We keep losing panel orders because we don't make our own 22 x 58 cylindrical fuse link. Panel builders put these in hinged holders to protect cables feeding pumps, heaters and small machines, and they want one supplier for both. I'd like a 100 A, 500 V AC, 50 Hz link, class gG to IEC 60269-1 and -2. Plan on 300,000 a year, at about €1.50 each to make. It works once, then gets thrown away.

It has to fit the holders already out there. The end contacts must be 22.2 ±0.1 mm across and cylindrical for at least 11 mm, and no contact may be longer than 16.2 mm. Overall length is 58 mm, +0.1/-2. Nothing between the contacts may stand as wide as they do, and people must be able to put it in either way round. The holder can only get rid of 9.5 W at 100 A.

Electrically, it must carry 125 A for two hours without opening, and open within two hours at 160 A. It must break a 120 kA short circuit with nothing blown out and both ends still on. To grade with the other fuses in these panels, the energy needed to melt it in a short circuit should be between 18,000 and 25,000 A²s. Many of these loads switch on and off every day for years, so it mustn't wear out and open for no reason.

---

**What the link has to survive**

There are three electrical cases. At 100 A it may lose 9.5 W, so its warm resistance may be 9.5 / 100² = 0.95 mΩ at most. Between 125 and 160 A it must tell a tolerable load from a bad one, over two hours. At 120 kA it must melt within a fraction of a half cycle, then hold off 500 V while the current dies.

The mechanical case follows from the last one. I assume an arc pressure of 2.5 MPa. On a 15 mm bore (177 mm²) that pushes each end outward with about 440 N. Daily switching adds a slow case: copper grows more than an insulating body, thousands of times.

**A ceramic body full of sand**

An air-filled tube is cheapest, but nothing in it would cool a 120 kA arc. Dry quartz sand does: it melts round the arc, takes its heat and sets as an insulating glass. The body must then stand heat and pressure. A moulded plastic tube would char beside the arc. Alumina is stronger than needed and fires hotter, at more cost.

Steatite is enough. At its thinnest, in a groove 20 mm across, the tube sees 2.5 × (10² + 7.5²) / (10² - 7.5²) = 9 MPa of hoop tension, well below the roughly 50 MPa that steatite bears in tension. It is 54.5 mm long and 20.94 mm across, so only the contacts touch the clips.

**Two caps on each end**

One cap pressed straight onto the tube would save a piece. But once that cap is on, nobody can weld behind it, and 100 A would depend on foil pinched against ceramic. The sand would also need a hole and a plug in the contact's end.

So each end gets two copper caps. The inner one has a window. The conductors come out through it, fold over its end and are welded there, with the tube's wall behind the weld. Sand goes in through the same window. The outer cap then closes the end and makes the contact.

The current crosses between the two skirts, over π × 21.4 × 11 = 740 mm². Both caps are silver plated, to keep this joint and the clip contact low in resistance.

**Necks sized by the melting energy**

Copper melts at about 90,000 A²s for each mm⁴ of section squared. The brief's range therefore asks for 0.45 to 0.53 mm² at the narrowest place. I use two strips, 9 mm wide and 0.15 mm thick. A cross slot and two edge notches leave two 0.8 mm bridges in each strip, so a row has 4 × 0.8 × 0.15 = 0.48 mm². That gives 0.48² × 90,000 = 20,700 A²s.

One strip 0.3 mm thick would have the same section, but only about half the surface against the sand. The two strips stand 5.1 mm apart, or 4.3 mm at the tin bands, and their edges keep 2.2 mm of sand between them and the tube.

Each arc holds off roughly 100 V, so five rows hold off about 500 V in series, and more as the arcs burn back. They must reach more, since a 500 V supply peaks at 707 V; how fast they do is still to be worked out. Three rows would hold off only 300 V. Seven rows at the same 9 mm pitch would span 54 mm and leave no room for the bends near the ends.

The full-width strip keeps the loss down: 55.3 mm of 2.7 mm² copper is 0.35 mΩ cold. Necks, folds and welds bring my estimate to 0.68 mΩ cold, and to 8.9 W at 100 A once warm.

**Tin for the slow overload**

Copper melts at 1,085 °C, and a link that waited for that at 160 A would cook its holder. A tin band, 9 × 3 × 0.4 mm, is reflowed onto each strip with its centre 2.5 mm from the middle row. At 232 °C it melts and dissolves the copper of the nearest bridges. It lies on full-width strip, and only the copper under it is fluxed, so the bridges stay bare until then.

**Room for the copper to grow**

With strip and tube both 100 K warmer, the strip outgrows the steatite by 9 × 10⁻⁶ × 55 × 100 = 0.05 mm, and by more when it runs hotter than the tube. In a straight strip the yielding would gather in the necks, which have 0.24 mm² against 1.35 mm² elsewhere. An outward V, 1.4 mm high, near each end bends instead. Its corners come within 1.4 mm of the bore, but they lie beyond the last necks.

**Holding the ends on**

The inner cap is pressed on with 0.05 mm of interference, and its rim is rolled into a groove in the tube. The outer cap is pressed over it, and its own rim is rolled in behind the inner cap's shoulder. Its bore is 0.08 mm smaller than the inner cap. That stretches the skirt 0.37%, enough to bring ironed copper to its yield of about 300 MPa. The pressure is 300 × 0.4 / 10.7 = 11 MPa, and at a friction of 0.2 the grip is 11 × 740 × 0.2 = 1,600 N. Because the skirt yields, a tighter fit hardly adds to the grip. At the loosest, 0.03 mm before plating, the skirt stays elastic and grips less.

Friction alone isn't enough. Warm and aged, the cap may keep a little under half its grip, about 750 N at the nominal fit. That beats 440 N, but if gas spread behind the cap's whole floor, the push would be about 900 N and a plain skirt could come off. The rolled rim would first have to stretch by 0.35 mm in radius. It is 1.65 mm long behind a 45° shoulder, and yields at about 2π × 300 × 0.4 × 1.65 = 1,240 N without help from friction. The inner cap's rim lies under it and can't open alone. The grooves start 12 mm from the tube's ends, which leaves the clips 11.7 mm of plain cylinder.

A mica disc, 18 mm across and 0.5 mm thick, keeps the arc off the outer cap's floor. It lies on the folded strip ends and stops the cap. The length is thus a plain stack: 54.5 + 2 × (0.4 + 0.15 + 0.5 + 0.5) = 57.6 mm.

**Making 300,000 a year**

- **Tube:** extruded, cut and fired. Firing strays about 1%, or 0.2 mm, which is four times the inner cap's interference. The ends are therefore ground, to 20.7 mm across and 54.5 mm long, and the middle is left as fired, to save cost.
- **Caps:** blanked from copper coil, drawn, ironed and plated. Turning them from bar would waste most of the copper. Ironing wants a straight skirt thinner than the floor: 0.4 against 0.5 mm outside, 0.35 against 0.4 mm inside.
- **Strips:** punched and formed from bare half-hard copper coil. Slots and bridges are all wider than the strip is thick.
- **Discs:** cut from mica sheet on a steel-rule die.
- **Bought:** tin ribbon preforms and graded sand of 0.3 to 0.6 mm. The grains are too coarse to run into the 0.15 mm gap under a disc.

**Order of assembly**

1. Press on both inner caps, with a flat mandrel through the windows to line them up, and roll in the rims.
2. Reflow the tin onto the strips.
3. Thread each strip down the middle of the windows, its lower end still straight, and move it out to the window's edge.
4. Clamp it there with a blade, fold the lower end and weld both ends, two spots each.
5. Stick a disc into each outer cap with water glass, press on the lower cap and roll in its rim.
6. Fill with sand, vibrate, top up, press on the upper cap and roll in its rim.
7. Gauge, measure resistance and print.

**Check against the brief**

- **Length 58 +0.1/-2 mm:** met, 57.6 ±0.3 mm.
- **Contact 22.2 ±0.1 mm over 11 mm:** to be tested. The cylinder is 11.7 mm long, and the inner cap backs 11 mm of it. Rolling the rim may draw the skirt in just before the bend, and there is only 0.7 mm to spare.
- **Contact 16.2 mm long at most:** met, 15.7 mm, rolled rim included.
- **Body narrower than the contacts:** met, 20.94 mm, or 21.15 mm if fired 1% large.
- **Either way round:** met, both ends have the same caps and sizes.
- **9.5 W at 100 A:** to be tested. The estimate of 8.9 W leaves little room, and the caps and the joint between their skirts must still be added to it. If the sum passes 9.5 W, the strips must change.
- **Class gG, 125 A held, 160 A opened:** to be tested. I estimate 205 °C at the strips' middle at 125 A, only 27 K below the melting of tin. The heating at 160 A and the standard's time-current gates have no estimate yet, and need one before release.
- **18,000 to 25,000 A²s:** 20,700 by calculation, to be tested.
- **120 kA at 500 V, nothing blown out:** to be tested. By calculation the outer cap's rolled rim holds about 1,240 N, against 440 N, or 900 N if gas spread behind the cap's whole floor. The floor may also dome.
- **Daily switching for years:** to be tested, by cycling the current. The strain left in the necks, with the Vs held in packed sand, and the tin's slow creep into warm copper are first to be worked out.
- **€1.50:** not costed. Steatite, grinding only the tube's ends, stamped caps and bare copper strips serve it, but pieces, plating and assembly must be priced.

The press fits keep sand in but are not gas tight. Whether flame or hot gas gets out past them at 120 kA is open; if it does, the fits must be sealed.

design.py (build123d, millimetres) builds the pieces and their assembly, and ends with product, the parts list, where each made piece names the folder of its shop programs. Its other words: joins: how the copies of a body hold; order: each copy with the way it comes from, and how far; set: formed after fitting; yearly: how many are made in a year; spec: the ratings, loads, sizes and flows of such a product; tools: tool points with their payload; fills: oil, gas, sand, potting or vacuum in a vessel, not drawn.

FILE: design.py
"""Cylindrical fuse link 22 x 58, gG, 100 A, 500 V AC."""
from math import pi

from build123d import *


# Outer caps: the contacts for the clips of a 22 x 58 holder, IEC 60269-2
LENGTH = 57.6  # +-0.3, inside the standard's 58 +0.1 -2
CONTACT_D = 22.2  # +-0.1, on the finished link
FIT = 0.08  # +-0.05, over the inner cap and before plating
CAP_D = CONTACT_D - FIT  # the loose cap; pressing it on stretches it to CONTACT_D
CAP_H = 15.7  # with its rolled rim; 16.2 at most
CAP_R = 2
CAP_T = 0.4  # the ironed skirt
CAP_FLOOR = 0.5

# Inner caps: pressed onto the tube, their rims rolled into its grooves
INNER_D = CONTACT_D - 2 * CAP_T
INNER_H, INNER_T, INNER_FLOOR = 14.6, 0.35, 0.4  # the skirt is ironed
INNER_FIT = 0.05  # over the tube
SEAT_R = 1  # inside corner, and the tube's rounded edge that leads into it
INNER_R = SEAT_R + INNER_FLOOR
WINDOW_W, WINDOW_R = 5.4, 0.3  # a strip lies on each long edge, between its corners, and is folded over it
SAND_L, SAND_W = 13, 3.4  # the window's middle, which lets the sand past the strips' edges

# Heat discs: they keep the arc off the outer caps
DISC_D, DISC_T = 18, 0.5

# Element strips: two in parallel, 0.48 mm2 in each row of necks; with their welds 0.68 milliohm, and 8.9 W at 100 A
STRIP_W, STRIP_T = 9, 0.15
ROWS, ROW_PITCH = 5, 9  # one arc for each 100 V
SLOT_L, SLOT_W = 3.8, 1
BRIDGE = 0.8  # two in each row of a strip
VEE_Z, VEE_H = 23, 1.5  # an outward 90 degree V near each end takes the growth with heat off the necks
FOLD_R = 0.2  # inside, of every bend, and of the window's edge
TAB_Y = 9  # from the axis: a folded end reaches over the tube's wall, which backs its two welds
PILOT_D, PILOT_Y = 1.5, 2.5  # hole for the die's pilots in the upper end, clear of the welds
BAND_W, BAND_T = 3, 0.4  # tin that opens the middle row on overload
BAND_OFFSET = 2.5  # from the middle row

# Tube: ground under the inner caps, as fired between them
SEAT_D = INNER_D - 2 * INNER_T  # +-0.01
SEAT_STEP = 0.12  # the grinding stock
TUBE_D = SEAT_D + 2 * SEAT_STEP
TUBE_L = LENGTH - 2 * (CAP_FLOOR + DISC_T + STRIP_T + INNER_FLOOR)
BORE = 15
GROOVE_Z, GROOVE_W, GROOVE_DEPTH = 12, 2.8, 0.35  # from each end, flanks at 45 degrees

# Places
SPAN = TUBE_L + 2 * INNER_FLOOR  # over the inner caps
CAP_BEND = (LENGTH - TUBE_L) / 2 + GROOVE_Z + 0.15  # the outer rim turns in here, clear of the inner cap's rounded shoulder
TAB_Z = (SPAN + STRIP_T) / 2  # a folded end's middle plane from the middle row
MID_R = FOLD_R + STRIP_T / 2
WINDOW_L = STRIP_W + 2 * WINDOW_R
STRIP_Y = (WINDOW_W - STRIP_T) / 2  # a strip's middle plane from the axis
TAB = TAB_Y - STRIP_Y
NOTCH_X = SLOT_L / 2 + BRIDGE  # a notch's root from the strip's centre line
SAND_LITRES = round((pi * BORE**2 / 4 - 2 * STRIP_W * STRIP_T) * TUBE_L / 1e6, 4)


def make_tube():
    with BuildPart() as tube:
        with BuildSketch():
            Circle(TUBE_D / 2)
        extrude(amount=TUBE_L / 2 - GROOVE_Z - GROOVE_W, both=True)
        chamfer(tube.edges().filter_by(GeomType.CIRCLE), SEAT_STEP)
        with BuildSketch():
            Circle(SEAT_D / 2)
        extrude(amount=TUBE_L / 2, both=True)
        rims = tube.edges().sort_by(Axis.Z)
        fillet([rims[0], rims[-1]], SEAT_R)
        with BuildSketch(Plane.XZ):
            with GridLocations(0, TUBE_L - 2 * GROOVE_Z - GROOVE_W, 1, 2):
                with Locations(((SEAT_D - GROOVE_DEPTH) / 2, 0)):
                    Trapezoid(GROOVE_W, GROOVE_DEPTH, 45, rotation=90)
        revolve(axis=Axis.Z, mode=Mode.SUBTRACT)
        Hole(BORE / 2)
    return tube.part


def slug(d, h, r):
    """A cylinder on z = 0 with its lower edge rounded."""
    with BuildPart() as body:
        with BuildSketch():
            Circle(d / 2)
        extrude(amount=h)
        fillet(body.edges().sort_by(Axis.Z)[0], r)
    return body.part


def cup(d, h, t, floor, r, bend, fitted):
    """A cap on z = 0; once it is fitted, its rim is rolled in from the bend."""
    seat = d / 2 - t
    neck = seat - GROOVE_DEPTH
    rim = [(neck, bend + GROOVE_DEPTH), (neck, h)] if fitted else [(seat, h)]
    with BuildPart() as body:
        add(slug(d, bend, r))
        with Locations((0, 0, floor)):
            add(slug(2 * seat, bend, r - floor), mode=Mode.SUBTRACT)
        with BuildSketch(Plane.XZ):
            with BuildLine():
                Polyline((seat, bend - t), (seat, bend), *rim)
                offset(amount=t, side=Side.RIGHT)
            make_face()
        revolve(axis=Axis.Z)
    return body.part


def make_outer_cap(fitted=True):
    """Plain cup; until it is fitted, it is smaller by its fit and the skirt is straight."""
    return cup(CONTACT_D if fitted else CAP_D, CAP_H, CAP_T, CAP_FLOOR, CAP_R, CAP_BEND, fitted)


def make_inner_cap(fitted=True):
    """Cup with a window; until it is fitted, it is smaller by its fit and the skirt is straight."""
    d = INNER_D if fitted else INNER_D - INNER_FIT
    with BuildPart() as cap:
        add(cup(d, INNER_H, INNER_T, INNER_FLOOR, INNER_R, INNER_FLOOR + GROOVE_Z, fitted))
        with BuildSketch() as window:
            Rectangle(WINDOW_L, WINDOW_W)
            Rectangle(SAND_L, SAND_W)
            fillet(window.vertices(), WINDOW_R)
        extrude(amount=INNER_FLOOR, mode=Mode.SUBTRACT)
        fillet(cap.faces().sort_by(Axis.Z)[0].inner_wires()[0].edges(), FOLD_R)
    return cap.part


def make_element(tail=0):
    """Notched strip along z, both ends folded toward +y; with a tail, the lower end is still straight."""
    upper = [(0, VEE_Z - VEE_H), (VEE_H, VEE_Z), (0, VEE_Z + VEE_H), (0, TAB_Z), (TAB, TAB_Z)]
    lower = [(y, -z) for y, z in reversed(upper)]
    if tail:
        lower[:2] = [(0, MID_R - TAB_Z - tail)]
    with BuildPart() as strip:
        with BuildSketch(Plane.YZ):
            with BuildLine():
                FilletPolyline(*lower, *upper, radius=MID_R)
            trace(line_width=STRIP_T)
        extrude(amount=STRIP_W / 2, both=True)
        with BuildSketch(Plane.XZ):
            with GridLocations(0, ROW_PITCH, 1, ROWS):
                SlotOverall(SLOT_L, SLOT_W)
                with GridLocations(STRIP_W, 0, 2, 1):
                    SlotOverall(STRIP_W - 2 * NOTCH_X, SLOT_W)
        extrude(amount=STRIP_T, both=True, mode=Mode.SUBTRACT)
        with Locations((0, PILOT_Y, TAB_Z)):
            Hole(PILOT_D / 2, STRIP_T)
    return strip.part


def make_tin_band():
    with BuildPart() as band:
        with BuildSketch(Plane.XZ):
            Rectangle(STRIP_W, BAND_W)
        extrude(amount=BAND_T)
    return band.part


def make_heat_disc():
    with BuildPart() as disc:
        with BuildSketch():
            Circle(DISC_D / 2)
        extrude(amount=DISC_T)
    return disc.part


if __name__ == "__main__":
    tube, outer_cap, inner_cap = make_tube(), make_outer_cap(), make_inner_cap()
    element, tin_band, heat_disc = make_element(), make_tin_band(), make_heat_disc()
    middle = Pos(0, 0, LENGTH / 2)
    ends = [Location(), Pos(0, 0, LENGTH) * Rot(180, 0, 0)]
    sides = [middle * Rot(0, 0, angle) * Pos(0, STRIP_Y, 0) for angle in (0, 180)]
    assembly = Compound(children=[
        middle * tube,  # Tube-1
        *[end * Pos(0, 0, (LENGTH - SPAN) / 2) * inner_cap for end in ends],  # Inner cap
        *[side * element for side in sides],  # Element
        *[side * Pos(0, -STRIP_T / 2, BAND_OFFSET) * tin_band for side in sides],  # Tin band
        *[end * Pos(0, 0, CAP_FLOOR) * heat_disc for end in ends],  # Heat disc
        *[end * outer_cap for end in ends],  # Outer cap
    ])

UP, DOWN = [0, 0, 1], [0, 0, -1]
product = {
    "name": "Cylindrical fuse link 22x58 gG 100 A 500 V",
    "yearly": 300000,
    "pieces": {
        "Tube": {"folder": "tube", "material": "ceramic steatite", "finish": "#a9acae ceramic"},
        "Inner cap": {"folder": "inner_cap", "material": "copper ETP", "finish": "silver", "set": True},
        "Element": {"folder": "element", "material": "copper ETP", "finish": "copper", "set": True},  # half hard
        "Tin band": {"bought": f"tin solder ribbon preform {STRIP_W} x {BAND_W} x {BAND_T}",
                     "material": "tin", "finish": "tin", "grams": 0.08},
        "Heat disc": {"folder": "heat_disc", "material": "mica sheet", "finish": "#b8a888 mica"},
        "Outer cap": {"folder": "outer_cap", "material": "copper ETP", "finish": "silver", "set": True},
    },
    "joins": [
        *[["Tube-1", f"Inner cap-{n}", "crimp"] for n in (1, 2)],  # rim rolled into the groove
        # pressed on, then the rim rolled in behind the inner cap's shoulder; these skirts carry the current
        *[[f"Inner cap-{n}", f"Outer cap-{n}", "crimp"] for n in (1, 2)],
        *[[f"Tin band-{n}", f"Element-{n}", "solder"] for n in (1, 2)],  # reflowed; only the copper under it is fluxed
        *[[f"Heat disc-{n}", f"Outer cap-{n}", "glue"] for n in (1, 2)],  # a dab of water glass, until the cap is on
        # two spots on each folded end, 6 apart; the tube's wall is the anvil, and a collet on the skirt the return
        *[[f"Element-{n}", f"Inner cap-{m}", "weld"] for n in (1, 2) for m in (1, 2)],
    ],
    "fills": [{"in": "Tube-1", "of": "quartz sand", "litres": SAND_LITRES}],  # 0.3 to 0.6 grain: too coarse to run under a disc
    "order": [
        {"put": ["Tube-1"]},
        # a flat mandrel through both windows keeps them in line
        {"put": ["Inner cap-1"], "from": DOWN, "travel": CAP_H},
        {"put": ["Inner cap-2"], "from": UP, "travel": CAP_H},
        # a strip goes down the window's middle, then out to its edge; a blade clamps it there for the fold and the welds
        *[step for n in (1, 2) for step in (
            {"group": f"strip {n}", "steps": [
                {"put": [f"Element-{n}"]},
                {"put": [f"Tin band-{n}"], "from": [0, (-1) ** n, 0], "travel": TAB}]},
            {"put": [f"@strip {n}"], "path": [[0, (-1) ** n * VEE_H, 0], [0, 0, LENGTH + TAB]]})],
        # the sand is poured in and vibrated tight before the upper cap goes on; a fill has no step of its own
        *[step for n, way in ((1, DOWN), (2, UP)) for step in (
            {"group": f"cap {n}", "steps": [
                {"put": [f"Outer cap-{n}"]},
                {"put": [f"Heat disc-{n}"], "from": [-v for v in way], "travel": CAP_H}]},
            {"put": [f"@cap {n}"], "from": way, "travel": CAP_H})],
    ],
    "spec": {
        "size": [CONTACT_D, CONTACT_D, LENGTH], "grams": 59,  # the finished link, with its sand
        "volts": 500, "amps": 100, "hz": 50, "ka": 120, "watts_lost": 9.5,  # ratings that a type test must confirm
        "mates": [["Outer cap-1", "fuse 22x58"], ["Outer cap-2", "fuse 22x58"]],
        "swap": {"pull": [0, -1, 0], "grip": "Tube-1", "live": False, "tools": False},  # out of an opened carrier
    },
}
